**Kick-off: autonomous pallet stacker forklift**

Bottling plants want full pallets moved and stacked between shifts without drivers. We will build 120 trucks a year.

**Work**
- Carry 1,400 kg with its centre 600 mm from the fork heel. Lift 1,600 mm, in at most 20 s.
- Travel at 1.3 m/s empty and 1.0 m/s laden.
- Run 5 hours on a charge, driving laden half the time with 15 full lifts an hour. Sites have 24 V chargers.

**Pallets**
- Euro pallets, 1,200 x 800 x 144 mm, entered from the short end. Two openings, each 100 high and 227.5 wide, flank a 145 mm block, and no board crosses the floor.
- They stand 100 mm apart in rows. Loads reach 1,600 mm, pallet included.

**Site**
- Doors: at most 2,250 mm high with forks down, 1,150 wide.
- Goods lift: at most 2,000 mm long and 900 kg with battery.
- Aisles are 2,400 mm, including 200 mm total clearance when turning to stack.
- Dry concrete, 5 to 40 °C, hollows to 5 mm, falls to 2 %.

**People**
- ISO 3691-4 applies; staff walk the same aisles.
- It finds its way without floor markings, looking over its load.
- Someone on foot must be able to drive it off its route.
- People lean on it (500 N) and step on low ledges (1,000 N).
- One person reaches battery terminals, fuses and oil filler within five minutes.

**Money**
- Build cost below 30,000 dollars; tooling below 15,000 dollars in all.

**Shop and suppliers**
We have machining, sheet metal, welding, painting and assembly. Regional suppliers offer castings, forgings, mouldings, formed plastics, extrusions, printing, gear cutting and heat treatment.

## Design

**Where the load must stand**

A counterbalanced truck is the obvious start. With 1,220 mm forks, a 2,000 mm truck has 780 mm left for its body, so its mass acts about 400 mm from the front wheels. Balancing 1,400 kg at 600 mm then takes at least 1,400 x 600 / 400 = 2,100 kg. The limit is 900, so wheels must stand under the load.

Straddle legs beside the pallet fail on the 100 mm between pallets: my leg, with 60 mm rollers between rockers and side bars, is 126 wide. The legs therefore go inside the pallet, with the forks wrapped over them. Each fork is 180 wide in the 227.5 opening, and its top lies at 86 under the 100 mm height.

The rocker pins stand at x = -775, measured from the rear edge of the side plates. The rated load centre falls at -776, so the load rests almost wholly on the rollers. Each of the four takes about 4 kN and is rated for 600 kg.

**A mast that stays below the sensor**

The navigation lidar must see over the load and the mast. In a single-stage mast, the upper carriage rollers start at 506 and rise to 2,106, so the uprights end near 2,140. A 40 mm tie and a 114 mm lidar above them make about 2,295, over the door height. A two-stage mast closes to 1,424, and the lidar's top comes to 2,016.

The inner stage rises 800, and two leaf chains double that to 1,600. Each chain carries half of load and carriage (estimated at 143 kg): 1,543 x 9.81 / 2 = 7.6 kN, against a strength of 49 kN.

**Lifting 31 kN**

The cylinders lift load and carriage at double force, plus an inner mast of about 105 kg: 2 x 15.1 + 1.0 = 31 kN. One central cylinder would stand where the inner uprights need their cross-ties. Two cylinders of 40 mm bore outside the mast have 2,513 mm² together and need 12.5 MPa; the power pack gives 16. Its 7.5 L/min raises them 50 mm/s, so the full lift takes 16 s. A check valve holds the load.

**Rollers, channel and forks**

The load hangs 730 mm behind the chains. Over a roller spacing of 390 that gives 13.7 x 730 / 390 / 2 = 12.8 kN on each carriage roller, rated 45 kN. Both stages use S355 mast channel 103 x 48 x 16.

Each top roller's bracket bends the web of its outer upright. Welded over only 95 mm, it would bring the web to 275 MPa, and to 366 under a proof load of 1.33 times the rated one, past the yield at 355. The brackets therefore run 245 mm down the uprights, and end above the foot rollers' track. The bending fades downward, so I count only a sixth of the added 150 mm: 366 x 95 / 120 = 290 MPa under proof load.

Each fork is a 6 mm bent channel with two 15 mm L-shaped bars inside. The bars run on up the carriage, so no weld crosses them at the heel. Half the load at 600 mm is 4.1 kN m. Just behind the heel the section has 1.35 million mm⁴, which gives about 114 MPa at the walls' lower edges. I expect about 170 beside the weld toes, to be proved by a load test. A window over the rollers lets them rise when a rocker tilts.

**One wheel that drives and steers**

Two differentially driven wheels would need swivelling wheels in the legs, and there is no height for them under the forks. One steered drive wheel lets the leg rollers stay fixed: turned 90°, it swings the truck about the rocker pins. The farthest front corner is 1,220 from there and the pallet's far corner 745. With 200 clearance the aisle is 2,165.

*Traction.* Laden, on a 2 % fall and with 2 % rolling resistance, the truck needs 2,080 x 9.81 x 0.04 = 816 N. The 1.5 kW motor and 25:1 gearbox give 100 N m at the 230 mm wheel, or 870 N, and 250 N m at peak.

*Steering.* Scrubbing the 75 mm tyre on the spot under about 5.6 kN takes roughly 0.6 x 5,600 x 0.075 / 4 = 63 N m. The servo gives 210 through 200:1. A four-point slewing ring carries the wheel's load into a 20 mm flange.

**Keeping the drive wheel on the floor**

Side castors stop the body from tipping, but rigid ones would lift the drive wheel in a hollow. These are sprung and rest preloaded on stops: 81 N/mm x 14 mm = 1.13 kN each. In a 5 mm hollow they take 1.54 kN each and leave the wheel about 2.5 kN. Shims under the castor plates come out as the tyre wears.

**Eyes, people and hand control**

A welded box-section arch carries the head. Its two legs pass each side of the screen, and the rising mast beam passes 15 mm behind the head. Safety scanners hang in both front corners, and a contact edge runs round the bumper. The scanners' stop fields must cover the weakest braking, laden in a hollow on a 2 % fall: (1,300 - 408) / 2,080 = 0.43 m/s² takes 1.2² / 2 / 0.43 = 1.7 m. I set them to that plus the reaction distance. A carried pallet would hide people behind it from any detector on the truck, so with one the truck backs only at 0.3 m/s, sounding a warning, in signed hazard zones to ISO 3691-4. For hand driving, a tiller would add length, so I choose a pendant on a coiled cord, stowed on the side.

**What 120 a year and 15,000 dollars allow**

A moulding tool for the metre-high cover would take more than the tooling budget. Cover and deck are vacuum formed in ABS on cheap moulds; this asks for 3° of draft and generous radii. The frame is cut, bent and sawn steel, welded, with no casting patterns. Across 800 mm the cover grows 800 x 0.00009 x 20 = 1.4 mm when it warms by 20 K, so its holes float 2 mm each way on steel sleeves.

Gearbox, motors, slewing ring, cylinders, power pack and sensors are bought: none repays its own development at this volume.

**Wires and hoses that move**

The carriage's lead hangs in a free loop in an energy chain, so chain stretch never pulls on it. The traction motor's cables hang slack for ±110° of steering. Photocell leads run in steel tubes inside the forks. Hoses stay on the fixed frame. A 24 V, 200 Ah lithium battery stands beside the motor: the door's width is used to keep the body short.

**Building and opening it**

The welded chassis first gets its rockers and castors, then the complete drive unit. The carriage enters the inner mast from below, and both go down into the outer mast and onto the rods. Power pack, electrics, battery, arch, bumper, deck and side plates follow. The cover goes on last, so with the pendant unhooked and six screws out it comes off forwards alone and opens filler, fuses and terminals.

**Check against the brief**

- Load and lift: lifting force met by calculation, 31 kN needed of 40 available; proof load not shown, as the 290 MPa in the uprights' webs, against a yield of 355, is a rough sum: to be calculated in full and tested. Lift height and time: met, 2 x 800 = 1,600 mm in 16 s of 20.
- Stacking: a raised pallet's underside reaches 86 + 1,600 - 100 = 1,586 mm, so it can't go on top of the tallest loads, 1,600 mm: missed for those.
- Speed: met by calculation, 3,200 / 25 / 60 x 0.72 = 1.5 m/s empty of 1.3 needed, and 1.2 laden of 1.0. Falls: short ones met by calculation, 816 N of 2,170 at peak torque; long ones not shown, since 816 of 870 rated hangs on a guessed 2 % rolling resistance, to be measured.
- Running time: driving 408 N x 1.2 m/s / 2 / 0.75 = 326 W, lifting 15 x 16 s x 115 A x 25.6 V / 3,600 s = 196 W and electronics about 200 W give 5.7 h from 80 % of 5.1 kWh. Starts and steering come on top, so to be tested. Driving empty the other half of the time adds 133 N x 1.5 m/s / 2 / 0.75 = 133 W and leaves 4.8 h, a miss at these speeds. Held to the brief's 1.0 and 1.3 m/s, the truck comes to 5.2 h by calculation; if the test shows less than 5, the battery must grow. 24 V charging: not shown until we know that the sites' chargers suit lithium.
- Pallet entry: met, forks 180 x 86 in openings 227.5 x 100. Row spacing: met, the carriage's 736 stays within the pallet's 800.
- Height 2,016 of 2,250, length 1,778 of 2,000, width about 1,030 of 1,150 over the stowed pendant, aisle 2,165 of 2,400: met.
- Mass: estimated at 680 kg, to be weighed.
- Hollows: met by calculation. A centred pallet against the flaps sits 27 mm beyond the rated centre and takes 0.4 kN off the drive end. The wheel keeps 2.1 kN, good for 1.3 kN of grip, but braking is weaker there. A laden braking test must confirm the assumed grip of 0.6 and measure the reaction distance.
- View over loads: met with forks down, window from 1,940. The raised mast and load block part of the rear view, so the truck only creeps then, and also when forks lead. Navigation without floor markings: to be tested.
- Hand driving: to be tested, since the pendant's three buttons must serve both travel and steering. Leaning and stepping: 500 N on the deck brings its four brackets to 500 x 140 / 4 / 180 = 97 MPa, against a yield of 235, if they share evenly; the bumper's lugs are to be calculated, cover and bumper to be tested.
- ISO 3691-4: missed until change 1 below is made. Backing with a pallet stays open too: we must ask the buyer whether hazard zones can be signed where staff walk. The rest of it, temperature and five-minute access: to be tested.
- Cost: neither build nor tooling costed, both to be priced before release. Welded sheet, formed covers and bought drives serve it; dressing long edges by hand works against it.

Two weak spots remain. The web of each outer upright, bent by the top roller's bracket, may reach 275 x 95 / 120 = 218 MPa in S355 at the rated load; that sum is rough, so it needs a strain test, and fatigue at the weld must be calculated for 75 full lifts a charge. Only the castor outside a bend bears, so the controller limits side acceleration to 1 m/s².

Two changes aren't in the model that follows yet, and both hold up its release:

1. Forks leading: neither scanners nor contact edge guard anyone behind. A safety-rated detector must cover the full width behind bare forks, its place still to be worked out.
2. Stacking: 50 mm more stroke and mast lifts the pallet to 1,586 + 2 x 50 = 1,686 mm, in 850 / 50 = 17 s. Tipping must be calculated at that height.

design.py (build123d, millimetres) builds the pieces and their assembly, and ends with product, the parts list, where each made piece names the folder of its shop programs. Its other words: bodies: what moves as one, the first standing still; joins: how the copies of a body hold; joints: a tree, each at 0 in the pose drawn; stops: copies that meet at the end of a range; couples: gears, screws, belts and cables; rolls: how it runs on the floor; springs: their two ends; cables: drawn only; order: each copy with the way it comes from, and how far; show: about six seconds of the product at work; along: threaded on before the wire is fixed; carries: the load of its use; yearly: how many are made in a year; spec: the ratings, loads, sizes and flows of such a product; drives: what moves each axis; tools: tool points with their payload; unit: two parts of one bought reducer or screw. Part 1 of 5:

FILE: design.py
"""Driverless pallet stacker: 1,400 kg, 1,600 mm lift, one wheel that drives and steers.

x runs forward from the rear edge of the side plates, y to the left, z up from the floor.
Upright plates are sketched in the truck's own (x, z) or (y, z), so that mating holes share their sizes.
Heights on the inner mast and on the carriage are those of the closed mast.
"""
import functools
import math

from build123d import *


# ---------------------------------------------------------------- sizes

STROKE, MAST_UP = 800, 74  # the cylinders' stroke, and how far they are out as drawn
FORK_UP = 2 * MAST_UP

# Legs and load rollers
LEG_Y, LEG_W, LEG_TIP, LEG_Z0, LEG_Z1 = 190, 126, -1145, 17, 74
LEG_SKIN, LEG_BAR, LEG_NOSE, LEG_WINDOW, TOP_WINDOW_W = 6, 20, 30, 210, 74
LEG_SOLE, SOLE_FLARE, SOLE_LAP = 8, 24, 110  # the bottom plate widens and runs on under the sill, fillet-welded all round
PIVOT_X, PIVOT_Z, PIN_D, PIN_L = -775, 45, 20, 120
PIVOT_BUSH_D, PIVOT_FLANGE_D, PIVOT_FLANGE_T, BUSH_PRESS = 23, 30, 1.5, 0.04  # wrapped bronze bushes to ISO 3547, whose flanges take the side thrust
NIPPLE_D, NIPPLE_THREAD, GREASE_WAY, GREASE_HOLE = 6, 8, 5, 3  # each end of the pin has a nipple, which feeds the nearer bush
DIMPLE_D, DIMPLE_H, DOG_D, DOG_L, DOG_SCREW_L = 6, 3.5, 5.5, 4, 16  # dog points to ISO 4028 stand in the pin, which can neither turn nor walk
ROLLER_D, ROLLER_W, ROLLER_SPAN, ROCKER_T, ROCKER_R = 80, 60, 110, 10, 18
ROCKER_Y, ROCKER_SWING = ROLLER_W / 2 + 1, 10.4
AXLE_L, AXLE_FIT, AXLE_FLOAT, PIN_FIT, END_CHAMFER = 82, 19.99, 0.4, 19.96, 1  # the standing inner rings slide on g6 seats
B6204, B6305, RING_PRESS = (20, 47, 14), (25, 62, 17), 0.02  # bore, outside, width; the outer rings turn, and sit tight in N7 seats
SILL_X, SILL_Y, SILL_H, SILL_R, SILL_WAIST = -60, 362, 50, 2, (60, 50)  # the waist clears the steered wheel
SILL_Z0 = LEG_Z0 + LEG_SOLE
SILL_TOP = SILL_Z0 + SILL_H

MAST_W, MAST_H, MAST_WALL = 103, 48, 16
MAST_FRONT, MAST_STEP, MAST_GAP, THRUST_PLAY = 74, 5, 2, 0.3  # the inner stage stands a step behind the outer, and a gap from its flanges
MAST_X, OUTER_Y, OUTER_TOP = MAST_FRONT - MAST_W / 2, 351, 1340
INNER_X, INNER_Y, INNER_Z0 = MAST_X - MAST_STEP, OUTER_Y - MAST_H - MAST_GAP, 86
BEAM_Z, BEAM_T, BEAM_END_R, BEAM_WAIST = 1354, 40, 32, (49, 225)  # its middle stands 15 behind the head
BEAM_BACK, BEAM_GAP = (-70, 210), 1.5  # it widens rearward between the uprights, and is notched round their rails
RAIL_END_H = 50  # each rear flange runs on up through the beam, so that the top roller never leaves its track
TIE_T, TIE_X, TIE_Y, FOOT_ROLLER_Z = 30, (-6, 19), (207, 227), 120
MIDDLE_TIE_Z, MIDDLE_TIE_T = 730, 40  # it holds the uprights' bow at rated load to 0.35
GUIDE_D, GUIDE_W, GUIDE_THREAD, SHIM_T = 70.1, 30, 24, 1
TOP_D, TOP_W, TOP_Z, STUB_D, EAR_Y, EAR_T = 52.5, 40, 1392, 25, 309, 30
TOP_ROLLER = (INNER_X - (MAST_W + TOP_D) / 2 - THRUST_PLAY, TOP_Z)
EAR_X, EAR_Z0, EAR_BEVEL, EAR_RUN_OUT = MAST_FRONT - MAST_W, 1095, 14, 2  # each ear's foot has a double bevel of 45 degrees to ISO 9692-1, and is welded right through to the rear flange; its length spares the upright's web, and ends above the foot rollers' track
PLUG_D, PLUG_Z = 12, 1220  # the front wear plugs go through the bulkhead, where a key reaches them
PAD_L, PAD_H, PAD_T, PAD_Z, PAD_PLAY = 70, 50, 30, 1313, 0.5  # a greased bronze pad in the top of each outer upright takes the side thrust
PAD_LEAD_IN, PAD_GROOVE, PAD_GROOVE_Y = 2, (54, 4, 1), 10
ADJUSTER_X, ADJUSTER_L, PAD_SCREW_PITCH, PAD_HOLE = 22, 20, 28, 11  # two set screws in it stand on the web and set its play; two screws clamp it to the front flange
CYLINDER_Y, CYLINDER_D, CYLINDER_BORE, ROD_D, CYLINDER_Z0, CYLINDER_Z1 = 378, 50, 40, 30, 340, 1345
SEAT_H, SPIGOT_D, FOOT_D, FOOT_H = 40, 20, 32, 8  # the barrel's stepped foot leaves room for an 8 mm fillet all round its seat
STRAP_Z, STRAP_W, STRAP_T, STRAP_HOLE = 1210, 30, 2, 39
ELBOW_Z, ELBOW_REACH, ELBOW_DROP, ELBOW_TURN, PORT_Z = 1298, 40, 48, 25, 360
SHEAVE_X, SHEAVE_Z, CHAIN_Y, CHAIN_R = 2, 1292, 178, 47.5
CHAIN_X, CHAIN_PITCH, CHAIN_LINKS = SHEAVE_X - CHAIN_R, 15.875, 79
SHEAVE_TREAD, SHEAVE_D, SHEAVE_W, SHEAVE_GROOVE, SHEAVE_RIB = 80, 102, 36, 22, 2  # to ISO 4347 for leaf chain BL534, 20.2 wide and 15 high
CHEEK_T, CHEEK_GAP, SHEAVE_SHIM, SHEAVE_PIN_FIT = 12, 42, 2, 24.98  # the sheave with its shims floats 1 each way between the welded cheeks
ANCHOR_LUG_Z, CHAIN_BAR_Z, ANCHOR_BAR = 1020, 250, 40
HEIGHT_SWITCH_Z, HEIGHT_SWITCH_GAP = 275, 2  # it sees the inner mast until the forks are 380 up

# Carriage and forks
HEEL_X, APRON_T, RIM_X, RIM_W, RIM_T, RIM_R = -176, 10, -192, 100, 6, 10
RIM = [(356, 30), (368, 78), (368, 410), (296, 564)]  # foot, ankle, knee and shoulder (y, z)
FORK_L, FORK_W, FORK_D, FORK_TOP, FORK_T, FORK_R = 1220, 180, 65, 86, 6, 8  # the tips end 7 inside a Euro pallet of 1,200 that has pressed the flaps
FORK_NOSE, FORK_TIP_L, FORK_TIP_D, FORK_STEP_D, FORK_STEP_R, PHOTOCELL_DROP = 20, 150, 30, 58, 4, 19
FORK_BAR_X, FORK_BAR_T, FORK_BAR_H, FORK_BAR_Z = -950, 15, 34, 22
HEEL_FRONT, HEEL_KNEE, HEEL_TOP, HEEL_R, HEEL_PLATE_T, WELD_LAND = RIM_X + RIM_W, 260, 542, 10, 20, 8
GUIDE_PLATE_Y, GUIDE_PLATE_T, GUIDE_ZS = INNER_Y - MAST_H - MAST_GAP, 20, (116, 506)  # at full lift the upper rollers stay under the top beam's welds
TUBE_X, TUBE_Z, TUBE_D, TUBE_WALL = (HEEL_X - FORK_L + 136, -235), 67, 10, 2
TUBE_Y, LEAD_OUT_X, LEAD_OUT_Z, LEAD_OUT_D = LEG_Y - FORK_W / 2 + FORK_T + TUBE_D / 2, -190, 65, 10  # the lead leaves behind the pallet's face, near the neutral axis
FLAP_Y, FLAP_Z, FLAP_OUT, FLAP_SWING = 321, 215, 12, 16
JUNCTION_Z, JUNCTION_PORT = 400, 22

# Body frame
BULKHEAD_X, BULKHEAD_T, BODY_Y, BODY_Z0 = MAST_FRONT, 8, 400, 42
BAY_X = BULKHEAD_X + BULKHEAD_T
PLATE_T, WEB_Y, SHELF_Z, DOWEL_SEAT = 12, 188, 310, 7.98
TOP_SHELF_Z, TOP_SHELF_T, TAB_T = 1250, 8, 6
RISER, EDGE_LEAD, EDGE_LEAD_X = (215, 368), (-375, 200), 58
LARGE_GROMMET, SMALL_GROMMET = (24, 16), (16, 10)  # hole and length

# Drive unit
DRIVE_X, WHEEL_D, WHEEL_W, WHEEL_PCD = 180, 230, 75, 80
AXLE_Z = WHEEL_D / 2
LAYSHAFT_Y, SPUR_RATIO, BEVEL_RATIO, CROWN = 66, 4.1, 6.1, (38, 60)  # the crown wheel's teeth, from radius to radius, are sized for the brake's 400 N m
GEARBOX_TOP, RING_H, RING_BORE, RING_RACE = 276, 30, 150, 200
MODULE, RING_TEETH, PINION_TEETH, BACKLASH, REDUCER_RATIO = 2.5, 100, 20, 0.2, 40
PINION_Y, PINION_Z, PINION_W, PINION_BORE, KEY = -MODULE * (RING_TEETH + PINION_TEETH) / 2, 279, 30, 20, 6
FLANGE_T, FLANGE_X, FLANGE_Y, FLANGE_BORE, REDUCER_PILOT = 20, (-96, 120), 235, 160, 60
FLANGE_TOP = SHELF_Z + FLANGE_T
FLANGE_BOLTS, FLANGE_DOWEL = [(x, 218) for x in (-70, 0, 70)], (35, 218)
MOTOR_TOP, BRAKE_TOP, ENCODER_TOP, MOTOR_PLUG_R, ENCODER_PLUG_Y, SERVO_TOP = 500, 545, 580, 45, 12, 215
CASTOR_Y, CASTOR_D, CASTOR_H, CASTOR_FLANGE_T, CASTOR_TRAIL, CASTOR_PITCH = 295, 100, 142, 8, 30, 80
CASTOR_W, CASTOR_SHIMS, CASTOR_SHIM_T = 104, 3, 1  # shims set the wheels just on the floor; one comes out for each millimetre that the drive tyre wears
CASTOR_PLATE_Z = CASTOR_H + CASTOR_SHIMS * CASTOR_SHIM_T
SWIVEL_Z, PLUNGER_D, PLUNGER_TOP, CASTOR_TUBE_D = 119, 50, 200, 64
CASTOR_TRAVEL = (0, 10)  # each rests preloaded on its lower stop, so that the far one never pushes the truck over; it gives way over bumps
SPRING_WIRE, SPRING_D, SPRING_COILS, SPRING_Z, SPRING_L, SPRING_FREE = 7, 35, 7, 130, 90, 104  # 81 N/mm: a castor stands firm up to 1.1 kN, and the drive wheel keeps its grip
HOME_Z, TARGET_T = SHELF_Z, 4  # one screw of the gear ring stands proud, 1 under the straight-ahead switch; the ring's own face lies beyond its range

# Battery, power pack and electrics
TRAY_Z, TRAY_T, TRAY_X1, TRAY_SCREW_Z = 385, 5, 288, 430
BATTERY_Y, BATTERY_W, BATTERY_X, BATTERY_H, BATTERY_SCREW_Y = 230, 260, (96, 276), 470, (130, 280)
BATTERY_TOP = TRAY_Z + BATTERY_H
BATTERY_LUG_Z = BATTERY_TOP + 12
PACK = (170, -275, 600)  # the valve block's underside
TANK_L, TANK_W, TANK_H, TANK_T, FILLER_Z = 164, 154, 250, 4, -45  # 4.4 litres up to the filler; the full lift takes 2
PACK_HOLES = [(y, z) for y in (-90, 90) for z in (50, 95)]
PANEL_X, PANEL_T, PANEL_Y, PANEL_Z = 92, 6, 350, (915, 1195)
PANEL_FACE = PANEL_X + PANEL_T
PANEL_HOLES = [(y, z) for y in (-171, 244) for z in (930, 1180)]
BOARD_AT, BOARD_L, BOARD_W, BOARD_T, BOARD_POST = (-70, 985), 170, 90, 1.6, 10
BOARD_HOLES = [(x, y) for x in (-80, 0, 80) for y in (-40, 40)]
BOARD_PLUGS = {"supply": (64, -31), "controller": (42, -31), "switch": (20, -31), "inputs": (-22, -31), "valve": (-46, -31), "relay": (-66, -31),
               "sounder": (-60, 30), "green right": (-20, 30), "blue": (20, 30), "green left": (60, 30)}
INLET_PEG, INLET_PEG_D = (3.5, -5.6), 1.8  # the polarising peg of the supply's Mega-Fit header, from the middle of its pins
EAR, SOCKET_H = 12, 10  # every box has a screw ear above and below, and its sockets on the front
UNITS = {  # mounting face x, middle (y, z), (wide, high, deep), sockets {name: (across, up, diameter)}
    "Safety relay": (PANEL_FACE, (-265, 1122), (150, 100, 80), {
        "stop right": (-60, 38, 10), "pendant": (-15, 38, 10), "stop left": (25, 38, 10), "scanner left": (60, 38, 10), "controller": (60, 8, 10), "scanner right": (-62, 10, 10), "height": (-62, -14, 10),
        "edge": (-62, -38, 10), "traction stop": (-30, -8, 10), "traction speed": (-5, 8, 10), "steering stop": (20, -8, 10), "steering angle": (-35, -38, 10), "supply": (-10, -38, 10),
        "brake": (15, -38, 10), "brake switch": (40, -12, 10), "contactor": (40, -38, 10), "mirror": (62, -22, 10), "pump coil": (-18, -23, 10), "pump mirror": (-45, -22, 10), "valve": (4, -22, 10)}),
    "Navigation controller": (PANEL_FACE, (-40, 1122), (225, 110, 70), {
        "start": (-85, 42, 10), "camera": (-50, 42, 10), "screen": (10, 42, 12), "reset": (50, 42, 10), "carriage": (100, 42, 16), "network": (95, 15, 12), "relay": (-95, 8, 10), "battery": (95, -10, 10),
        "outputs": (-70, -38, 14), "pressure": (-100, -20, 10), "bus": (-10, -10, 10), "supply": (30, -38, 10)}),
    "Network switch": (PANEL_FACE, (160, 1122), (90, 100, 35), {"controller": (-25, 15, 12), "head": (25, 30, 12), "supply": (-25, -30, 10)}),
    "Converter": (PANEL_FACE, (295, 1122), (70, 100, 40), {"in": (15, -25, 12), "out": (-15, 0, 12)}),
    "Pump contactor": (PANEL_FACE, (-280, 985), (70, 60, 60), {"in": (20, 12, 18), "out": (-20, 12, 18), "coil": (7, -18, 8), "mirror": (-7, -18, 8)}),
    "Valve driver": (PANEL_FACE, (-210, 985), (50, 70, 30), {"supply": (12, 25, 10), "power": (-12, 25, 10), "bus": (12, -22, 10), "coil": (-12, -22, 10)}),
    "Main contactor": (PANEL_FACE, (110, 985), (70, 80, 70), {"in": (20, 25, 20), "pump": (-20, 12, 18), "drive": (-20, -25, 18), "steering": (20, -25, 12), "coil": (-22, 33, 8), "mirror": (-6, 33, 8)}),
    "Main fuse": (PANEL_FACE, (290, 990), (45, 90, 35), {"in": (0, -25, 20), "out": (0, 20, 20)}),
    "Branch fuses": (PANEL_FACE, (195, 985), (70, 90, 35), {"logic in": (22, -25, 12), "logic out": (22, 3, 12), "steering in": (-22, -25, 12), "steering out": (-22, 0, 12),
                                                            "traction key": (0, -35, 8), "steering key": (0, -12, 8)}),
    "Return bar": (BAY_X, (0, 886), (150, 20, 20), {"battery": (50, 0, 18), "traction": (-30, 0, 16), "steering": (-8, 0, 12), "pump": (-60, 0, 16)}),
    "Traction drive": (BAY_X, (0, 785), (160, 120, 55), {"plus": (60, 35, 18), "minus": (-30, 15, 18), "key": (65, 5, 8), "bus in": (20, 40, 10), "bus out": (-65, 0, 10), "stop": (-65, 40, 10),
                                                         "u": (-50, -42, 16), "v": (-28, -42, 16), "w": (-6, -42, 16), "encoder": (20, -42, 10)}),
    "Steering drive": (BAY_X, (-150, 785), (70, 110, 45), {"plus": (22, 42, 12), "minus": (22, 22, 12), "key": (2, 42, 8), "stop": (-22, 42, 10), "bus in": (22, 0, 10), "bus out": (-22, 15, 10),
                                                           "motor": (-18, -35, 16), "encoder": (5, -18, 10), "home": (24, -40, 10)}),
}
WIRE_Y = 105  # the height encoder rides on the carriage, and hooks its wire to the sill
LEAD_D, LEAD_FIXED, LEAD_Y, LEAD_HOLE_Z, LEAD_LUG_Z, LEAD_LUG_T, LOOP_Z = 8, (42, 60), -55, 1218, 1050, 8, 212  # the carriage's lead hangs in a loop

# Skirts, side plates, bumper and scanners
SIDE_Y, SIDE_T, SEAM_Z = 410, 4, 255
SIDE_OUTLINE = [(0, SEAM_Z), (209, SEAM_Z), (201, 830, 3000), (184, 1191, 12), (43, 1218, 12), (0, 1174, 12)]
SIDE_SCREW_X, SIDE_SCREW_ZS, STAY_X, STAY_ZS = 145, (278, 672, 1179), 40, (140, 225)
SKIRT_X, SKIRT_R, SKIRT_T, SKIRT_GAP, SKIRT_TOP = 308, 105, 6, 130, 253
SKIRT_MID = (BODY_Z0 + SKIRT_TOP) / 2
HATCH_Y, HATCH_Z0, HATCH_HOLES = 165, 84, [(y, z) for y in (-148, 148) for z in (110, 185)]
BUMPER_X, BUMPER_Y, BUMPER_R, BUMPER_Z, BUMPER_T, BUMPER_RAIL_H, RUBBER_OUT = 352, 445, 90, 76, 6, 40, 30
RUBBER_Z = BUMPER_Z - 24
BUMPER_LUGS, LUG_REACH = [((120, BODY_Y), 90), ((SKIRT_X, 215), 0)], 24
BUMPER_RIBS = [((181, SIDE_Y + 2), 90), ((SKIRT_X + 2, 295), 0), ((SKIRT_X + 2, 250), 0)]
GUARD_AT, GUARD_W, GUARD_Z0, GUARD_H, GUARD_T, GUARD_LID = (335, 458), 112, 137, 64, 4, 88
GUARD_TOP, GUARD_FLANGE_X, GUARD_FLANGE_Y = GUARD_Z0 + GUARD_H, 160, 265
GUARD_SCREWS, SCANNER_U, SCANNER_PITCH, SCANNER_LEAD = [(u, v) for u in (-22, -76) for v in (-47, 47)], -44, 48, -20
GRILLE_AT, GRILLE_W, GRILLE_PITCH = (123, 1101), 88, 71.5
CHARGE_AT, HOLDER_HOLES = (160, 500), [(46, 884), (98, 884)]

# Cover and deck
COVER_X0, COVER_X1, COVER_Y, COVER_DRAFT, COVER_R, COVER_CROWN, COVER_T = 84, 323, 404, 3, 98, 3500, 3.4
SHOULDER, SHOULDER_STEP, RECESS_DEPTH, RECESS_SLOPE, RECESS_BLEND = (1145, 1200), 21, 12, 2, 20
RECESS = [(226, 1230), (216, 820), (184, 430)]
COVER_TOP, COVER_FALL = 1338, 12  # height at the rear edge; degrees that the top edge falls toward the front
COVER_CUT = [(205, SEAM_Z - 10), (197, 830), (180, 1188), (74, 1208)]  # tucked behind the side plates
COVER_CUT_R, COVER_SIDE_SCREWS, COVER_FRONT_SCREW = 8, [(110, 1308), (175, 1294)], (237, 1270)
COVER_PEG, PEG_STAND = (254, 332), 18  # two pegs in grommets steady the cover's lower end
DECK_H, DECK_T, DECK_BAND, DECK_BAND_T, DECK_DRAFT = 60, 3.15, 24, 3, 3.5  # the deck's sizes are taken from its rim, which falls with the cover's edge
DECK_Y = COVER_Y - 4  # the cover's sides slide past the deck, so its six screws open the whole bay
DECK_FLAT, DECK_REAR_R, DECK_BLEND = (10, 170, 324, 42), 12, 5  # the flat top: rear, front, half width, corner
DECK_SCREWS, POD_SCREWS, DECK_LEAD = [(52, -225), (52, 225)], [(52, -70), (52, 70)], (60, 0)
DECK_BRACKET_X, DECK_BRACKET_W, DECK_BRACKET_T, DECK_BRACKET_END = 118, 30, 6, 68
STOP_U, KEY_AT, BUTTONS, SOCKET_AT, BUTTON_HOLE = 62, (126, -291), [(122, -222), (126, 291)], (84, -274), 22.5
POD_W, POD_X0, POD_TILT, POD_T, POD_FACE_T, POD_FLOOR_U = 222, 110, 36, 3, 4, (20, 104)
CHEEK_SCREWS = [(29, 36), (41, 45), (62, 28)]  # along the deck, and above it
BEZEL_AT, BEZEL_W, BEZEL_H, BEZEL_T, BEZEL_SCREWS = (174, 0, 1445), 232, 168, 20, [(x, y) for x in (-100, 100) for y in (-70, 70)]
BEZEL_R, BEZEL_CHAMFER, BEZEL_LIP, BEZEL_PLAY = 14, 4, 4, 0.3
SCREEN_W, SCREEN_H, SCREEN_T, SCREEN_R, SCREEN_LEAD_X = 184, 130, 16, 5, 152

# Yoke and head
YOKE_X, YOKE_D, YOKE_T, YOKE_FOOT_T = 68, 44, 3, 8
YOKE_Z0 = TOP_SHELF_Z + YOKE_FOOT_T
YOKE_OUT, YOKE_IN, YOKE_R = [(183, YOKE_Z0), (183, 1585), (132, 1708)], [(136, YOKE_Z0), (136, 1580), (100, 1663)], (30, 15)
YOKE_LEG_Y, YOKE_LEAD_X, YOKE_SCREWS, YOKE_EXIT_Y = 160, 96, [(x, y) for x in (92, 136) for y in (-34, 34)], 45
NECK_X, NECK_Y, NECK_Z0, NECK_T, NECK_FLOOR_X = (64, 221), 76, YOKE_OUT[-1][1], 3, 180
KNEE_Y, KNEE_W, KNEE_DROP, KNEE_REACH = 66, 14, 14, 34  # an angle under each side of the neck, and where its screws lie
HEAD_Z0, HEAD_PLATE, HEAD_WALL_H, HEAD_T = 1814, 4, 80, 3
HEAD = [(64, 132), (181, 132), (218, 85)]
HEAD_FLOOR, HEAD_TOP = HEAD_Z0 + HEAD_PLATE, HEAD_Z0 + 2 * HEAD_PLATE + HEAD_WALL_H
HEAD_POSTS = [*[(x, s * y) for x, y in ((73, 123), (195, 100)) for s in (-1, 1)], (209, 0)]
LIDAR_X, LIDAR_D, LIDAR_H, LIDAR_LEAD_X, ANTENNA_AT, GREEN_AT = 145, 100, 114, 125, (145, 103), (126, 1866)
DOME_X, DOME_HOLES, DOME_LEAD = 146, [(x, y) for x in (-18, 18) for y in (-24, 24)], (20, 58)
CAMERA_AT, CAMERA_STAND, CAMERA_SLIP, CAMERA_T = (190, 0, 1744), 14, 6, 4
SPOT_AT, SPOT_DIP, RADIO_X = (238, 0, 1763), 58, 186
PENDANT_AT, PENDANT_LEAN, PENDANT_FACE, PENDANT_BACK, GRIP_L, PEG_Y = (79, -478, 900), (13, -6), -22, 60, 120, 38
PENDANT_SCREWS, PENDANT_STOP, PENDANT_KEYS, PENDANT_LAMP, PENDANT_SIDE = [(-35, 9), (35, 9), (-40, 62), (40, 62)], (0, 58), [(-15, 18), (15, 18)], (-26, 67), (22, 42)

LEAD_IN, END_WASHER_T = 0.5, 5
EDGE_BREAK = 0.4  # the long cut edges that a hand can meet are dressed with the grinder before coating
THICK_WASHER, SPRING_WASHER, WASHERS = (8.4, 23, 4), (8.4, 18, 2), {4: (4.3, 9, 0.8), 5: (5.3, 10, 1), 8: (8.4, 16, 1.6)}  # DIN 6340, DIN 6796 and ISO 7089: bore, outside, thickness
SLEEVE_HOLE, SLEEVE_FLANGE = 8.2, 1  # screws clamp plastic through steel sleeves
SHELL_HOLE, SHELL_FLANGE_D = 12, 18  # cover and deck float 2 each way on theirs
PITCH = {3: 0.5, 4: 0.7, 5: 0.8, 6: 1, 8: 1.25, 10: 1.5, 12: 1.75, 16: 2}
CLEAR = {3: 3.4, 4: 4.5, 5: 5.5, 6: 6.6, 8: 9, 10: 11, 12: 13.5, 16: 17.5}
X, Y, Z = Vector(1, 0, 0), Vector(0, 1, 0), Vector(0, 0, 1)
SIDES = (-1, 1)  # right, left
UPPER, LOWER = 1, -1  # the faces of a plate
BASE = (Align.CENTER, Align.CENTER, Align.MIN)
CUT = Mode.SUBTRACT


# ---------------------------------------------------------------- sketches and features

def polar(r, *angles):
    return [(r * math.cos(math.radians(a)), r * math.sin(math.radians(a))) for a in angles]


def square(pitch):
    return [(x * pitch / 2, y * pitch / 2) for x in SIDES for y in SIDES]


def both_sides(half):
    """The corners of one half (y, z), followed by their mirror image."""
    return [*half, *[(-c[0], *c[1:]) for c in reversed(half)]]


def both_flanks(half):
    """The same for corners (x, y) of a plan."""
    return [*half, *[(c[0], -c[1], *c[2:]) for c in reversed(half)]]


def outline(*corners):
    """A closed outline; a third number rounds that corner."""
    with BuildSketch() as sketch:
        Polygon(*[c[:2] for c in corners], align=None)
        for x, y, radius in (c for c in corners if len(c) == 3):
            fillet(sketch.vertices().sort_by_distance((x, y, 0))[0], radius)
    return sketch.sketch


def inside_of(path, t):
    """The line that runs t to the left of a path; the radii of its corners follow."""
    ways = [(Vector(b[:2]) - Vector(a[:2])).normalized() for a, b in zip(path, path[1:])]
    line = []
    for corner, before, after in zip(path, [ways[0], *ways], [*ways, ways[-1]]):
        point = Vector(corner[:2]) + Z.cross(before + after) * (t / (1 + before.dot(after)))
        line.append((point.X, point.Y, *[r - math.copysign(t, before.cross(after).Z) for r in corner[2:]]))
    return line


def strip(path, t):
    """The section of a bent strip: one face follows the path, the metal lies to its left."""
    return outline(*path, *reversed(inside_of(path, t)))


def channel(w, h, wall):
    """A rolled channel, its back on the x axis."""
    return outline(*both_sides([(w / 2, 0), (w / 2, h), (w / 2 - wall, h), (w / 2 - wall, wall)]))


def gear(teeth):
    """Involute teeth of 20 degrees, the first one on the x axis."""
    pitch, alpha = MODULE * teeth / 2, math.radians(20)
    base, root, tip = pitch * math.cos(alpha), pitch - 1.25 * MODULE, pitch + MODULE
    involute = lambda r: math.tan(a := math.acos(min(base / r, 1))) - a
    half = lambda r: math.degrees((math.pi * MODULE - BACKLASH) / (4 * pitch) + involute(pitch) - involute(r))
    start = max(base, root)
    radii = [start + (tip - start) * k / 4 for k in range(5)]
    with BuildSketch() as sketch:
        with BuildLine():
            for k in range(teeth):
                middle = 360 * k / teeth
                up, down = ([polar(r, middle + s * half(r))[0] for r in radii] for s in SIDES)
                feet = polar(root, middle - half(start), middle + half(start), middle + 360 / teeth - half(start))
                Spline(*up)
                Line(up[-1], down[-1])
                Spline(*down)
                Line(feet[1], feet[2])
                if start > root:
                    Line(feet[0], up[0])
                    Line(down[0], feet[1])
        make_face()
    return sketch.sketch


def at(point, way=Z, x_dir=None):
    """A place whose z axis points the given way."""
    return Location(Plane(origin=point, z_dir=way, x_dir=x_dir))


def pad(sketch, height, plane=Plane.XY, mode=Mode.ADD):
    """Extrudes a sketch from a plane."""
    extrude(plane * sketch, amount=height, dir=plane.z_dir, mode=mode)


def turned(*corners, mode=Mode.ADD, place=Location()):
    """Revolves an outline (radius, z) about the z axis of a place."""
    revolve(place * Plane.XZ.location * outline(*corners), axis=Axis.Z.located(place), mode=mode)


def block(x, y, z, radius=0, mode=Mode.ADD):
    """A block between two x, two y and two z; radius rounds its upright edges."""
    with BuildSketch() as sketch:
        with Locations((sum(x) / 2, sum(y) / 2)):
            size = abs(x[1] - x[0]), abs(y[1] - y[0])
            RectangleRounded(*size, radius) if radius else Rectangle(*size)
    pad(sketch.sketch, abs(z[1] - z[0]), Plane.XY.offset(min(z)), mode)


def boss(d, z0, z1, points=((0, 0),), plane=Plane.XY, mode=Mode.ADD):
    """Cylinders between two heights over a plane."""
    with BuildSketch() as sketch:
        with Locations(*points):
            Circle(d / 2)
    pad(sketch.sketch, z1 - z0, plane.offset(z0), mode)


def bore(d, z0, z1, points=((0, 0),), plane=Plane.XY):
    boss(d, z0, z1, points, plane, CUT)


def seat(d, z0, z1, points=((0, 0),), plane=Plane.XY):
    """Reamed or bored holes, with a lead-in at each end."""
    for point in points:
        turned((0, z0), (d / 2 + LEAD_IN, z0), (d / 2, z0 + LEAD_IN), (d / 2, z1 - LEAD_IN), (d / 2 + LEAD_IN, z1), (0, z1), mode=CUT, place=plane.location * Pos(*point))


def blind_thread(d, depth, *places):
    """Tapped holes into faces whose normals are the places' z axes; the drill goes three pitches deeper."""
    core, floor = (d - PITCH[d]) / 2, -depth - 3 * PITCH[d]
    for place in places:
        turned((0, 0), (d / 2, 0), (d / 2, -depth), (core, -depth), (core, floor), (0, floor - 0.6 * core), mode=CUT, place=place)


def blind_hole(d, depth, place):
    """A drilled hole that ends in the drill's point."""
    turned((0, 0), (d / 2, 0), (d / 2, -depth), (0, -depth - 0.3 * d), mode=CUT, place=place)


def countersunk(d, t, points):
    """Holes for ISO 10642 heads in the top face of a plate."""
    with Locations(*[(*p, t) for p in points]):
        CounterSinkHole(CLEAR[d] / 2, 1.12 * d, depth=t, counter_sink_angle=90)


def end_face(part, way):
    """The highest or the lowest face."""
    return max(part.faces(), key=lambda face: way * face.center().Z)


def break_rims(part, *ways):
    """Breaks the edges round the highest face, the lowest, or both."""
    chamfer([edge for way in ways for edge in end_face(part, way).edges()], EDGE_BREAK)


ALONG_Y = Plane((0, 0, 0), x_dir=-X, z_dir=Y)  # for bosses and bores along y: (-x, z)


# ---------------------------------------------------------------- chassis: one MIG weldment

def make_sill(dressed=True):
    waist_x, waist_y = SILL_WAIST
    with BuildPart() as part:
        pad(outline(*both_flanks([(SILL_X, SILL_Y, SILL_R), (MAST_FRONT, SILL_Y, SILL_R), (MAST_FRONT, waist_y + 30), (waist_x, waist_y, 25)])), SILL_H)
        if dressed:
            break_rims(part, LOWER, UPPER)
        blind_thread(6, 14, Pos(CHAIN_X, WIRE_Y, SILL_H))
    return part.part


LEG_ROOT, LEG_END, LEG_BAR_H = SILL_X - PIVOT_X, LEG_TIP - PIVOT_X, LEG_Z1 - LEG_SKIN - SILL_Z0  # from the rocker pin
LEG_BAR_Y, LEG_BAR_Z = (LEG_W - LEG_BAR) / 2, SILL_Z0 - PIVOT_Z


def make_leg_bar():
    with BuildPart() as part:
        block((LEG_END + LEG_NOSE, LEG_ROOT), (-LEG_BAR / 2, LEG_BAR / 2), (LEG_BAR_Z, LEG_BAR_Z + LEG_BAR_H))
        seat(PIN_D, -LEG_BAR / 2, LEG_BAR / 2, plane=ALONG_Y)
        bore(8, 0, LEG_BAR_H)  # M8, locks the pin
    return part.part


def leg_plan(window, *root):
    with BuildSketch() as sketch:
        add(outline(*both_flanks([*root, (LEG_END + LEG_NOSE, LEG_W / 2), (LEG_END, LEG_W / 2 - LEG_NOSE)])))
        RectangleRounded(LEG_WINDOW, window, 5, mode=CUT)
    return sketch.sketch


def make_leg_top(dressed=True):
    with BuildPart() as part:
        pad(leg_plan(TOP_WINDOW_W, (LEG_ROOT, LEG_W / 2)), LEG_SKIN)  # the rockers stop against this window's rim
        if dressed:
            break_rims(part, UPPER)
        bore(CLEAR[8], 0, LEG_SKIN, [(0, s * LEG_BAR_Y) for s in SIDES])
    return part.part


def make_leg_bottom(dressed=True):
    wide = LEG_W / 2 + SOLE_FLARE
    with BuildPart() as part:
        pad(leg_plan(LEG_W - 2 * LEG_BAR, (LEG_ROOT + SOLE_LAP, wide, 15), (LEG_ROOT, wide, 15), (LEG_ROOT - SOLE_FLARE, LEG_W / 2, 30)), LEG_SOLE)
        if dressed:
            break_rims(part, LOWER)  # its upper edges lie in the welds
    return part.part


def make_leg_nose():
    with BuildPart() as part:
        pad(outline(*both_flanks([(LEG_NOSE / 2, LEG_W / 2), (-LEG_NOSE / 2, LEG_W / 2 - LEG_NOSE)])), LEG_BAR_H)
    return part.part


PAD_Y, PAD_SCREW_ZS = INNER_Y + PAD_PLAY + PAD_T / 2, [PAD_Z + s * PAD_SCREW_PITCH / 2 for s in SIDES]
PAD_TO_WEB = OUTER_Y - MAST_WALL - INNER_Y - PAD_PLAY  # from its rubbing face


def make_outer_upright():
    with BuildPart() as part:
        pad(channel(MAST_W, MAST_H, MAST_WALL), OUTER_TOP - SILL_TOP)
        blind_thread(6, 10, *[at((s * STRAP_HOLE, 0, STRAP_Z - SILL_TOP), -Y) for s in SIDES])
        bore(PAD_HOLE, -MAST_W / 2, MAST_W / 2, [(OUTER_Y - PAD_Y, z - SILL_TOP) for z in PAD_SCREW_ZS], Plane.YZ)  # both flanges, so that one upright serves each side
    return part.part


def make_roller_ear(bevelled=True):
    """The weld fills both bevels and their run-outs; its top is ground to a smooth slope down to the upright's end."""
    (x, z), deep = TOP_ROLLER, EAR_BEVEL + EAR_RUN_OUT
    with BuildPart() as part:
        pad(outline((x, EAR_Z0), (EAR_X, EAR_Z0), (EAR_X, OUTER_TOP - WELD_LAND), (x + 24, OUTER_TOP + WELD_LAND), (x + 24, z + 32, 12), (x - 24, z + 32, 12), (x - 24, 1330)), EAR_T)
        if bevelled:  # each bevel runs out in a cone
            for side in (-EAR_RUN_OUT, EAR_T + EAR_RUN_OUT):
                pad(outline((EAR_X, side - deep), (EAR_X, side + deep), (EAR_X - deep, side)), OUTER_TOP - EAR_Z0, Plane.XZ.offset(-OUTER_TOP), CUT)
                turned((0, 0), (deep, 0), (0, -deep), mode=CUT, place=at((EAR_X, OUTER_TOP, side), X, -Y))
        seat(STUB_D, 0, EAR_T, [TOP_ROLLER])
    return part.part


def make_cylinder_seat():
    with BuildPart() as part:
        block((-25, 25), (OUTER_Y - CYLINDER_Y, CYLINDER_Y - OUTER_Y), (-SEAT_H, 0))
        seat(SPIGOT_D, -SEAT_H, 0)
    return part.part


def make_side_stay():
    with BuildPart() as part:
        Box(25, 120, SIDE_Y - SIDE_T - OUTER_Y, align=(Align.CENTER, Align.CENTER, Align.MAX))
        blind_thread(8, 20, *[Pos(0, s * (STAY_ZS[1] - STAY_ZS[0]) / 2) for s in SIDES])
    return part.part


def make_anchor_lug():
    with BuildPart() as part:
        block((-22, BULKHEAD_X - SHEAVE_X - CHAIN_R), (-25, 25), (0, ANCHOR_BAR))
        bore(CLEAR[16], 0, ANCHOR_BAR)
    return part.part


def make_lead_lug():
    with BuildPart() as part:
        pad(outline(*both_flanks([(BULKHEAD_X - LEAD_FIXED[0], 18), (-18, 18, 8)])), LEAD_LUG_T)
        bore(16, 0, LEAD_LUG_T)  # M16 x 1.5, for the gland
    return part.part


def unit_holes(name):
    """(y, z) of the two screws of an electrical box."""
    _, (y, z), (_, high, _), _ = UNITS[name]
    return [(y, z + s * (high + EAR) / 2) for s in SIDES]


ON_BULKHEAD = [name for name, unit in UNITS.items() if unit[0] == BAY_X]
ON_PANEL = [name for name in UNITS if name not in ON_BULKHEAD]
TRAY_HOLES = [(y, TRAY_SCREW_Z) for y in (130, 205, 280)]
BATTERY_HOLES = [(y, BATTERY_LUG_Z) for y in BATTERY_SCREW_Y]
PACK_SCREWS = [(PACK[1] + y, PACK[2] + z) for y, z in PACK_HOLES]
BULKHEAD_LEADS, INNER_FLANGE_Y = [(LEAD_FIXED[1], LEAD_HOLE_Z), EDGE_LEAD], INNER_Y - MAST_H / 2
FRONT_PLUGS, HEIGHT_SWITCH_AT = [(s * INNER_FLANGE_Y, PLUG_Z) for s in SIDES], (-INNER_FLANGE_Y, HEIGHT_SWITCH_Z)
TOP_SHELF_LEADS = [(SCREEN_LEAD_X, 0), *[(YOKE_LEAD_X, s * YOKE_LEG_Y) for s in SIDES]]


def make_bulkhead(dressed=True):
    top, ledge = TOP_SHELF_Z - TOP_SHELF_T, SIDE_Y - SIDE_T
    with BuildPart() as part:
        pad(outline(*both_sides([(110, SHELF_Z + 5, 20), (110, BODY_Z0), (BODY_Y, BODY_Z0), (BODY_Y, 90), (ledge, 90), (ledge, SKIRT_TOP), (BODY_Y, SKIRT_TOP),
                                 (BODY_Y, PORT_Z - 25), (362, PORT_Z - 25, 10), (362, PORT_Z + 65, 10), (BODY_Y, PORT_Z + 65), (BODY_Y, top)][::-1])), BULKHEAD_T)
        if dressed:
            break_rims(part, LOWER)  # the face toward the mast
            chamfer(end_face(part, UPPER).edges().group_by(Axis.Y)[0], EDGE_BREAK)  # the feet, which lie open from below
        bore(LARGE_GROMMET[0], 0, BULKHEAD_T, BULKHEAD_LEADS)
        bore(8, 0, BULKHEAD_T, TRAY_HOLES + BATTERY_HOLES + PACK_SCREWS)
        bore(6, 0, BULKHEAD_T, PANEL_HOLES)
        bore(4, 0, BULKHEAD_T, [p for name in ON_BULKHEAD for p in unit_holes(name)])
        bore(PLUG_D, 0, BULKHEAD_T, [*FRONT_PLUGS, HEIGHT_SWITCH_AT])  # M12 x 1
    return part.part


def make_web():
    with BuildPart() as part:
        pad(outline((BAY_X, BODY_Z0), (SKIRT_X - SKIRT_T, BODY_Z0), (SKIRT_X - SKIRT_T, SHELF_Z - PLATE_T), (BAY_X, SHELF_Z - PLATE_T)), PLATE_T)
    return part.part


def make_castor_plate():
    """Its corner is left open for the scanner's lead."""
    x1, y0, y1, corner = SKIRT_X - SKIRT_T, WEB_Y + PLATE_T, BODY_Y - SKIRT_T, SKIRT_R - SKIRT_T
    with BuildPart() as part:
        pad(outline((BAY_X, y0), (x1, y0), (x1, y1 - corner), (x1 - corner, y1), (BAY_X, y1)), PLATE_T)
        bore(CASTOR_TUBE_D + 2, 0, PLATE_T, [(DRIVE_X, CASTOR_Y)])
        bore(10, 0, PLATE_T, [(DRIVE_X + x, CASTOR_Y + y) for x, y in square(CASTOR_PITCH)])
    return part.part


def make_shelf():
    x1, y1 = SKIRT_X - SKIRT_T, BODY_Y - SKIRT_T - 2
    with BuildPart() as part:
        pad(outline((BAY_X, WEB_Y), (x1, WEB_Y), (x1, y1, SKIRT_R - SKIRT_T), (BAY_X, y1)), PLATE_T)
        bore(12, 0, PLATE_T, [(DRIVE_X + x, y) for x, y in FLANGE_BOLTS])
        seat(DOWEL_SEAT, 0, PLATE_T, [(DRIVE_X + FLANGE_DOWEL[0], FLANGE_DOWEL[1])])
        bore(LARGE_GROMMET[0], 0, PLATE_T, [RISER])
    return part.part


GUARD = Pos(*GUARD_AT) * Rot(0, 0, 45)  # the left guard's face: x points out of the corner


def make_skirt():
    with BuildPart() as part:
        pad(strip([(SKIRT_X, SKIRT_GAP), (SKIRT_X, BODY_Y, SKIRT_R), (BAY_X, BODY_Y)], SKIRT_T), SKIRT_TOP - BODY_Z0, Plane.XY.offset(BODY_Z0 - SKIRT_MID))
        bore(6, SKIRT_X - SKIRT_T, SKIRT_X, [(y, z - SKIRT_MID) for y, z in HATCH_HOLES if y > 0], Plane.YZ)
        bore(SMALL_GROMMET[0], -125, -90, [(SCANNER_LEAD, 0)], Plane(GUARD * Plane.YZ.location))
    return part.part


def make_lower_side():
    with BuildPart() as part:
        pad(outline((0, HATCH_Z0, 3), (221, HATCH_Z0), (221, SKIRT_TOP), (0, SKIRT_TOP)), SIDE_T)
        bore(CLEAR[8], 0, SIDE_T, [(STAY_X, z) for z in STAY_ZS])
    return part.part


def make_side_lug():
    with BuildPart() as part:
        pad(outline((BULKHEAD_X, -12), (SIDE_SCREW_X + 12, -12, 6), (SIDE_SCREW_X + 12, 12, 6), (BULKHEAD_X, 12)), TAB_T)
        bore(5, 0, TAB_T, [(SIDE_SCREW_X, 0)])
    return part.part


def make_scanner_guard():
    (x1, y1), (x2, y2) = [tuple((GUARD * Pos(0, s * GUARD_W / 2)).position)[:2] for s in SIDES]
    ahead, flange = SKIRT_X + GUARD_T, SIDE_Y + GUARD_T
    with BuildPart() as part:
        pad(strip([(ahead, GUARD_FLANGE_Y), (ahead, y1 - x1 + ahead, GUARD_T), (x1, y1, 2 * GUARD_T), (x2, y2, 2 * GUARD_T), (x2 - y2 + flange, flange, GUARD_T), (GUARD_FLANGE_X, flange)], GUARD_T),
            GUARD_H, Plane.XY.offset(-GUARD_H / 2))
        with BuildSketch(Plane(GUARD * Plane.YZ.location)):
            RectangleRounded(32, 24, 3)  # window on the scanner's display
        extrude(amount=-GUARD_T, mode=CUT)
    return part.part


def make_guard_bar():
    with BuildPart() as part:
        block((-84, -14), (-5, 5), (-10, 0))
        bore(5, -10, 0, [(u, 0) for u, v in GUARD_SCREWS if v > 0])
    return part.part


def make_bumper_lug():
    with BuildPart() as part:
        block((0, 35), (-15, 15), (-20, 0))
        bore(8, -20, 0, [(LUG_REACH, 0)])
    return part.part


def cover_plan(front, inset=0, rear=COVER_X0):
    """The cover seen from above: drafted sides, round corners, a crowned front."""
    draft = math.radians(COVER_DRAFT)
    side = lambda x: COVER_Y - inset / math.cos(draft) - (x - COVER_X0) * math.tan(draft)
    with BuildSketch() as sketch:
        add(outline(*both_flanks([(rear, side(rear)), (front + 10, side(front + 10))])))
        with Locations(Pos(front - COVER_CROWN, 0) * Rot(0, 0, 180)):
            Circle(COVER_CROWN - inset, mode=Mode.INTERSECT)
        fillet(sketch.vertices().sort_by(Axis.X)[-2:], COVER_R - inset)
    return sketch.sketch


def make_top_shelf():
    with BuildPart() as part:
        with BuildSketch():
            add(cover_plan(COVER_X1 - SHOULDER_STEP, COVER_T + 1, BULKHEAD_X))
            with Locations(*[(187, s * 285) for s in SIDES]):
                RectangleRounded(110, 160, 20, mode=CUT)
        extrude(amount=TOP_SHELF_T)
        bore(LARGE_GROMMET[0], 0, TOP_SHELF_T, TOP_SHELF_LEADS)
        bore(8, 0, TOP_SHELF_T, [(x, s * YOKE_LEG_Y + y) for x, y in YOKE_SCREWS for s in SIDES])
    return part.part


def make_side_tab():
    with BuildPart() as part:
        pad(outline((96, TOP_SHELF_Z), (188, TOP_SHELF_Z), (188, 1304, 6), (96, 1323, 6)), TAB_T)
        bore(6, 0, TAB_T, COVER_SIDE_SCREWS)
    return part.part


def make_front_tab():
    foot = TOP_SHELF_Z - COVER_FRONT_SCREW[1]
    with BuildPart() as part:
        pad(outline(*both_sides([(14, foot), (14, 13, 6)])), TAB_T)
        bore(6, 0, TAB_T)
    return part.part


def make_peg_tab():
    with BuildPart() as part:
        pad(outline(*both_sides([(15, SHELF_Z - COVER_PEG[1]), (15, 15, 8)])), TAB_T)
        bore(SMALL_GROMMET[0], 0, TAB_T)
    return part.part


# ---------------------------------------------------------------- load rollers

ROLLER_DROP = ROLLER_D / 2 - PIVOT_Z


def make_rocker():
    with BuildPart() as part:
        with BuildSketch():
            with Locations((0, ROLLER_DROP)):
                SlotCenterToCenter(ROLLER_SPAN, 2 * ROCKER_R)
            Circle(ROCKER_R + 2)
        extrude(amount=ROCKER_T)
        seat(PIVOT_BUSH_D, 0, ROCKER_T)
        seat(PIN_D, 0, ROCKER_T, [(s * ROLLER_SPAN / 2, ROLLER_DROP) for s in SIDES])
        for s in SIDES:
            bore(5, *sorted((s * ROLLER_SPAN / 2, s * (ROLLER_SPAN / 2 + ROCKER_R))), [(ROLLER_DROP, ROCKER_T / 2)], Plane.YZ)  # M5, locks the axle
    return part.part


def make_pivot_bush():
    """Its flange lies on z = 0."""
    r, outer, flange = PIN_D / 2, (PIVOT_BUSH_D + BUSH_PRESS) / 2, PIVOT_FLANGE_D / 2
    with BuildPart() as part:
        turned((r, -ROCKER_T), (outer - LEAD_IN, -ROCKER_T), (outer, LEAD_IN - ROCKER_T), (outer, 0), (flange, 0), (flange, PIVOT_FLANGE_T), (r, PIVOT_FLANGE_T))
    return part.part


GREASE_Y = ROCKER_Y + ROCKER_T / 2
GREASE_DEPTH = PIN_L / 2 - GREASE_Y + GREASE_HOLE
DOG_TIP = PIN_FIT / 2 - DIMPLE_H - 0.3 * (DIMPLE_D - DOG_D)

def make_rocker_pin():
    """Its y points up: dimples and grease holes lie on the side that carries nothing."""
    with BuildPart() as part:
        Cylinder(PIN_FIT / 2, PIN_L)
        chamfer(part.edges().filter_by(GeomType.CIRCLE), END_CHAMFER)
        for s in SIDES:
            end = at((0, 0, s * PIN_L / 2), s * Z)
            blind_hole(GREASE_WAY, GREASE_DEPTH, end)
            bore(NIPPLE_D, -NIPPLE_THREAD, 0, plane=Plane(end))  # M6
            blind_hole(DIMPLE_D, DIMPLE_H, at((0, PIN_FIT / 2, s * LEG_BAR_Y), Y))
        bore(GREASE_HOLE, 0, PIN_D, [(0, s * GREASE_Y) for s in SIDES], ALONG_Y)
    return part.part


def make_grease_nipple():
    """The flush kind, with a funnel."""
    with BuildPart() as part:
        with BuildSketch():
            RegularPolygon(3.5, 6, major_radius=False)
        extrude(amount=3)
        boss(NIPPLE_D, -6, 0)
        turned((0, 1.5), (1, 1.5), (3, 3), (0, 3), mode=CUT)
    return part.part


ROLLER_SHOULDER = ROLLER_W / 2 - B6204[2]
AXLE_COLLAR_D, AXLE_COLLAR_L = 26, 2 * ROLLER_SHOULDER - AXLE_FLOAT


def make_roller_axle():
    with BuildPart() as part:
        Cylinder(AXLE_FIT / 2, AXLE_L)
        chamfer(part.edges().filter_by(GeomType.CIRCLE), END_CHAMFER)
        Cylinder(AXLE_COLLAR_D / 2, AXLE_COLLAR_L)
    return part.part


def make_load_roller():
    with BuildPart() as part:
        Cylinder(ROLLER_D / 2, ROLLER_W)
        fillet(part.edges().filter_by(GeomType.CIRCLE), 4)
        bore(41, -ROLLER_W, ROLLER_W)
        for s in SIDES:
            bore(B6204[1] - RING_PRESS, s * ROLLER_SHOULDER, s * ROLLER_W / 2)
    return part.part


def make_ring(inside, outside, high):
    """A washer, shim, spacer or bearing ring, standing on z = 0."""
    with BuildPart() as part:
        boss(outside, 0, high)
        bore(inside, 0, high)
    return part.part


# ---------------------------------------------------------------- inner mast and lift

def make_inner_upright():
    """The right one. The top beam is welded to its end, with 10 mm fillets on both faces of the web and inside the flanges."""
    with BuildPart() as part:
        pad(channel(MAST_W, MAST_H, MAST_WALL), BEAM_Z - INNER_Z0)
        bore(GUIDE_THREAD, 0, MAST_WALL, [(-MAST_STEP, FOOT_ROLLER_Z - INNER_Z0)], ALONG_Y)  # M24 x 1.5, for the foot roller
    return part.part


def make_left_inner_upright():
    with BuildPart() as part:
        add(make_inner_upright())
        mirror(about=Plane.YZ, mode=Mode.REPLACE)
    return part.part


INNER_REAR, INNER_FRONT = INNER_X - MAST_W / 2, INNER_X + MAST_W / 2


def make_rail_end():
    """It is clamped to a straightedge on the rear flange, butt-welded right through and ground flush with the track, before the beam goes on."""
    with BuildPart() as part:
        Box(MAST_WALL, MAST_H, RAIL_END_H, align=BASE)
    return part.part


def tie_plan():
    """A tie is butt-welded to the front flanges, flush with their tracks. It is cranked to pass the guide plates, the anchor lugs and the drive unit."""
    (rear, front), (inner, outer), tip, track = TIE_X, TIE_Y, INNER_Y - MAST_H, INNER_FRONT - MAST_WALL
    return outline(*both_flanks([(rear, outer, 15), (track, outer, 4), (track, tip), (INNER_FRONT, tip), (INNER_FRONT, inner, 10), (front, inner, 6)]))


def make_foot_tie():
    with BuildPart() as part:
        pad(tie_plan(), TIE_T)
    return part.part


def make_middle_tie(dressed=True):
    with BuildPart() as part:
        pad(tie_plan(), MIDDLE_TIE_T)
        if dressed:
            break_rims(part, LOWER, UPPER)
    return part.part


def make_top_beam(dressed=True):
    """Beside each rail its edge stands back, so that no weld rises above the roller's track."""
    (back_x, back_y), (waist_x, waist_y) = BEAM_BACK, BEAM_WAIST
    land, notch, front = (x - MAST_X for x in (INNER_REAR + WELD_LAND, INNER_REAR + MAST_WALL, INNER_FRONT))
    near, far = INNER_Y - MAST_H - BEAM_GAP, INNER_Y + BEAM_GAP
    with BuildPart() as part:
        with BuildSketch():
            add(outline(*both_flanks([(back_x - MAST_X, back_y, 20), (land, near), (notch, near), (notch, far), (land, far), (-BEAM_END_R, CYLINDER_Y), (BEAM_END_R, CYLINDER_Y),
                                      (front, INNER_Y), (front, waist_y + 20), (waist_x - MAST_X, waist_y, 20)])))
            with Locations(*[(0, s * CYLINDER_Y) for s in SIDES]):
                Circle(BEAM_END_R)
        extrude(amount=BEAM_T)
        if dressed:
            break_rims(part, LOWER, UPPER)
        countersunk(12, BEAM_T, [(0, s * CYLINDER_Y) for s in SIDES])
    return part.part


def make_sheave_cheek():
    with BuildPart() as part:
        pad(outline(*both_sides([(30, BEAM_Z - SHEAVE_Z), (30, -30, 24)])), CHEEK_T)
        seat(B6305[0], 0, CHEEK_T)
    return part.part


SHEAVE_RIB_D, SHEAVE_BORE = 55, B6305[1] - RING_PRESS


def make_sheave():
    half, bore_r = SHEAVE_W / 2, SHEAVE_BORE / 2
    profile = [(SHEAVE_RIB_D / 2, SHEAVE_RIB / 2), (bore_r, SHEAVE_RIB / 2), (bore_r, half - END_CHAMFER), (bore_r + END_CHAMFER, half), (SHEAVE_D / 2 - END_CHAMFER, half),
               (SHEAVE_D / 2, half - END_CHAMFER), (SHEAVE_D / 2, SHEAVE_GROOVE / 2), (SHEAVE_TREAD / 2, SHEAVE_GROOVE / 2)]
    with BuildPart() as part:
        turned(*both_flanks(profile))
    return part.part


PIN_HEAD_D, PIN_HEAD_H, PIN_THREAD, SHEAVE_PIN_L = 32, 4, 26, CHEEK_GAP + 2 * CHEEK_T - 0.5


def make_sheave_pin():
    r = SHEAVE_PIN_FIT / 2
    with BuildPart() as part:
        turned((0, -PIN_HEAD_H), (PIN_HEAD_D / 2 - END_CHAMFER, -PIN_HEAD_H), (PIN_HEAD_D / 2, END_CHAMFER - PIN_HEAD_H), (PIN_HEAD_D / 2, 0), (r, 0),
               (r, SHEAVE_PIN_L - END_CHAMFER), (r - END_CHAMFER, SHEAVE_PIN_L), (0, SHEAVE_PIN_L))
        blind_thread(12, PIN_THREAD, Pos(0, 0, SHEAVE_PIN_L))
    return part.part


EYE_L = 22


def make_wire_eye():
    with BuildPart() as part:
        boss(6, -10, 0)
        boss(12, 0, 5)
        with Locations(Pos(0, 0, EYE_L - 9) * Rot(90, 0, 0)):
            Torus(7, 2)
    return part.part


THRUST_PAD = MAST_H - MAST_WALL - GUIDE_W - THRUST_PLAY
GUIDE_PILOT, TOP_PILOT = 15, EAR_T - 1
GUIDE_RING, TOP_RING = (40, MAST_GAP, GUIDE_W), (30, EAR_Y - INNER_Y, TOP_W)  # bore, collar with its shim, width


def stub(d, pilot, core, collar, wide):
    """The stub of a mast roller. In a channel its end is a side-thrust pad, whose play the shim behind the collar sets."""
    r, lip, end = core / 2, core / 2 + 4, collar + wide
    turned((0, -pilot), (d / 2 - 1, -pilot), (d / 2, 1 - pilot), (d / 2, SHIM_T), (lip, SHIM_T), (lip, collar), (r, collar), (r, end), (r + 2, end), (r + 2, end + THRUST_PAD), (0, end + THRUST_PAD))


def make_guide_stub():
    with BuildPart() as part:
        stub(GUIDE_THREAD, GUIDE_PILOT, *GUIDE_RING)
        with BuildSketch(Plane.XY.offset(MAST_GAP + GUIDE_W + THRUST_PAD)):
            RegularPolygon(7, 6, major_radius=False)
        extrude(amount=-14, mode=CUT)
    return part.part


def make_top_stub():
    with BuildPart() as part:
        stub(STUB_D - 0.02, TOP_PILOT, *TOP_RING)
        bore(12, -TOP_PILOT, 26 - TOP_PILOT)
    return part.part


def make_mast_roller(d, core, collar, wide):
    with BuildPart() as part:
        boss(d, collar + 0.1, collar + wide - 0.1)
        fillet(part.edges().filter_by(GeomType.CIRCLE), 1)
        bore(core + 0.1, collar, collar + wide)
    return part.part


def make_side_pad():
    """Its rubbing face lies on z = 0, with a lead-in for each way of the stroke and two grooves that hold grease."""
    with BuildPart() as part:
        block((-PAD_L / 2, PAD_L / 2), (-PAD_H / 2, PAD_H / 2), (-PAD_T, 0))
        chamfer(part.faces().sort_by(Axis.Z)[-1].edges().filter_by(Axis.X), PAD_LEAD_IN)
        with BuildSketch():
            with Locations(*[(0, s * PAD_GROOVE_Y) for s in SIDES]):
                SlotOverall(*PAD_GROOVE[:2])
        extrude(amount=-PAD_GROOVE[2], mode=CUT)
        bore(12, -PAD_T, 0, [(s * ADJUSTER_X, 0) for s in SIDES])
        blind_thread(8, 20, *[at((PAD_L / 2, z - PAD_Z, -PAD_T / 2), X) for z in PAD_SCREW_ZS])
    return part.part


FRONT_PLUG_L = BAY_X - INNER_FRONT - THRUST_PLAY


def make_wear_plug():
    with BuildPart() as part:
        boss(PLUG_D, -FRONT_PLUG_L, 0)
        with BuildSketch():
            RegularPolygon(3, 6, major_radius=False)
        extrude(amount=-6, mode=CUT)
    return part.part


BARREL_L, PISTON_Z, PISTON_H = CYLINDER_Z1 - CYLINDER_Z0, 70, 40


def make_cylinder_barrel():
    with BuildPart() as part:
        boss(FOOT_D, 0, FOOT_H)
        boss(CYLINDER_D, FOOT_H, BARREL_L)
        for z in (BARREL_L - 22, BARREL_L - 95):  # gland joint and weld line
            turned((CYLINDER_D / 2, z), (CYLINDER_D / 2 - 0.8, z + 0.8), (CYLINDER_D / 2, z + 1.6), mode=CUT)
        boss(SPIGOT_D - 0.2, 1 - SEAT_H, 0)
        bore(12, 1 - SEAT_H, 27 - SEAT_H)
        boss(22, 0, 38, [(0, PORT_Z - CYLINDER_Z0)], Plane.YZ)  # G3/8 port with its hose-burst valve
        bore(CYLINDER_BORE, PISTON_Z, PISTON_Z + PISTON_H + STROKE)
        bore(ROD_D + 0.1, PISTON_Z, BARREL_L)
    return part.part


def make_cylinder_rod():
    top = BEAM_Z - CYLINDER_Z0
    with BuildPart() as part:
        boss(CYLINDER_BORE - 0.1, PISTON_Z, PISTON_Z + PISTON_H)
        boss(ROD_D, PISTON_Z, top)
        bore(12, top - 26, top)
    return part.part


def make_leak_elbow():
    with BuildPart() as part:
        with BuildLine(Plane.XZ):
            FilletPolyline((CYLINDER_D / 2, 0), (ELBOW_REACH, 0), (ELBOW_REACH, -ELBOW_DROP), radius=9)
        with BuildSketch(Plane.YZ.offset(CYLINDER_D / 2)):
            Circle(6)
        sweep()
    return part.part
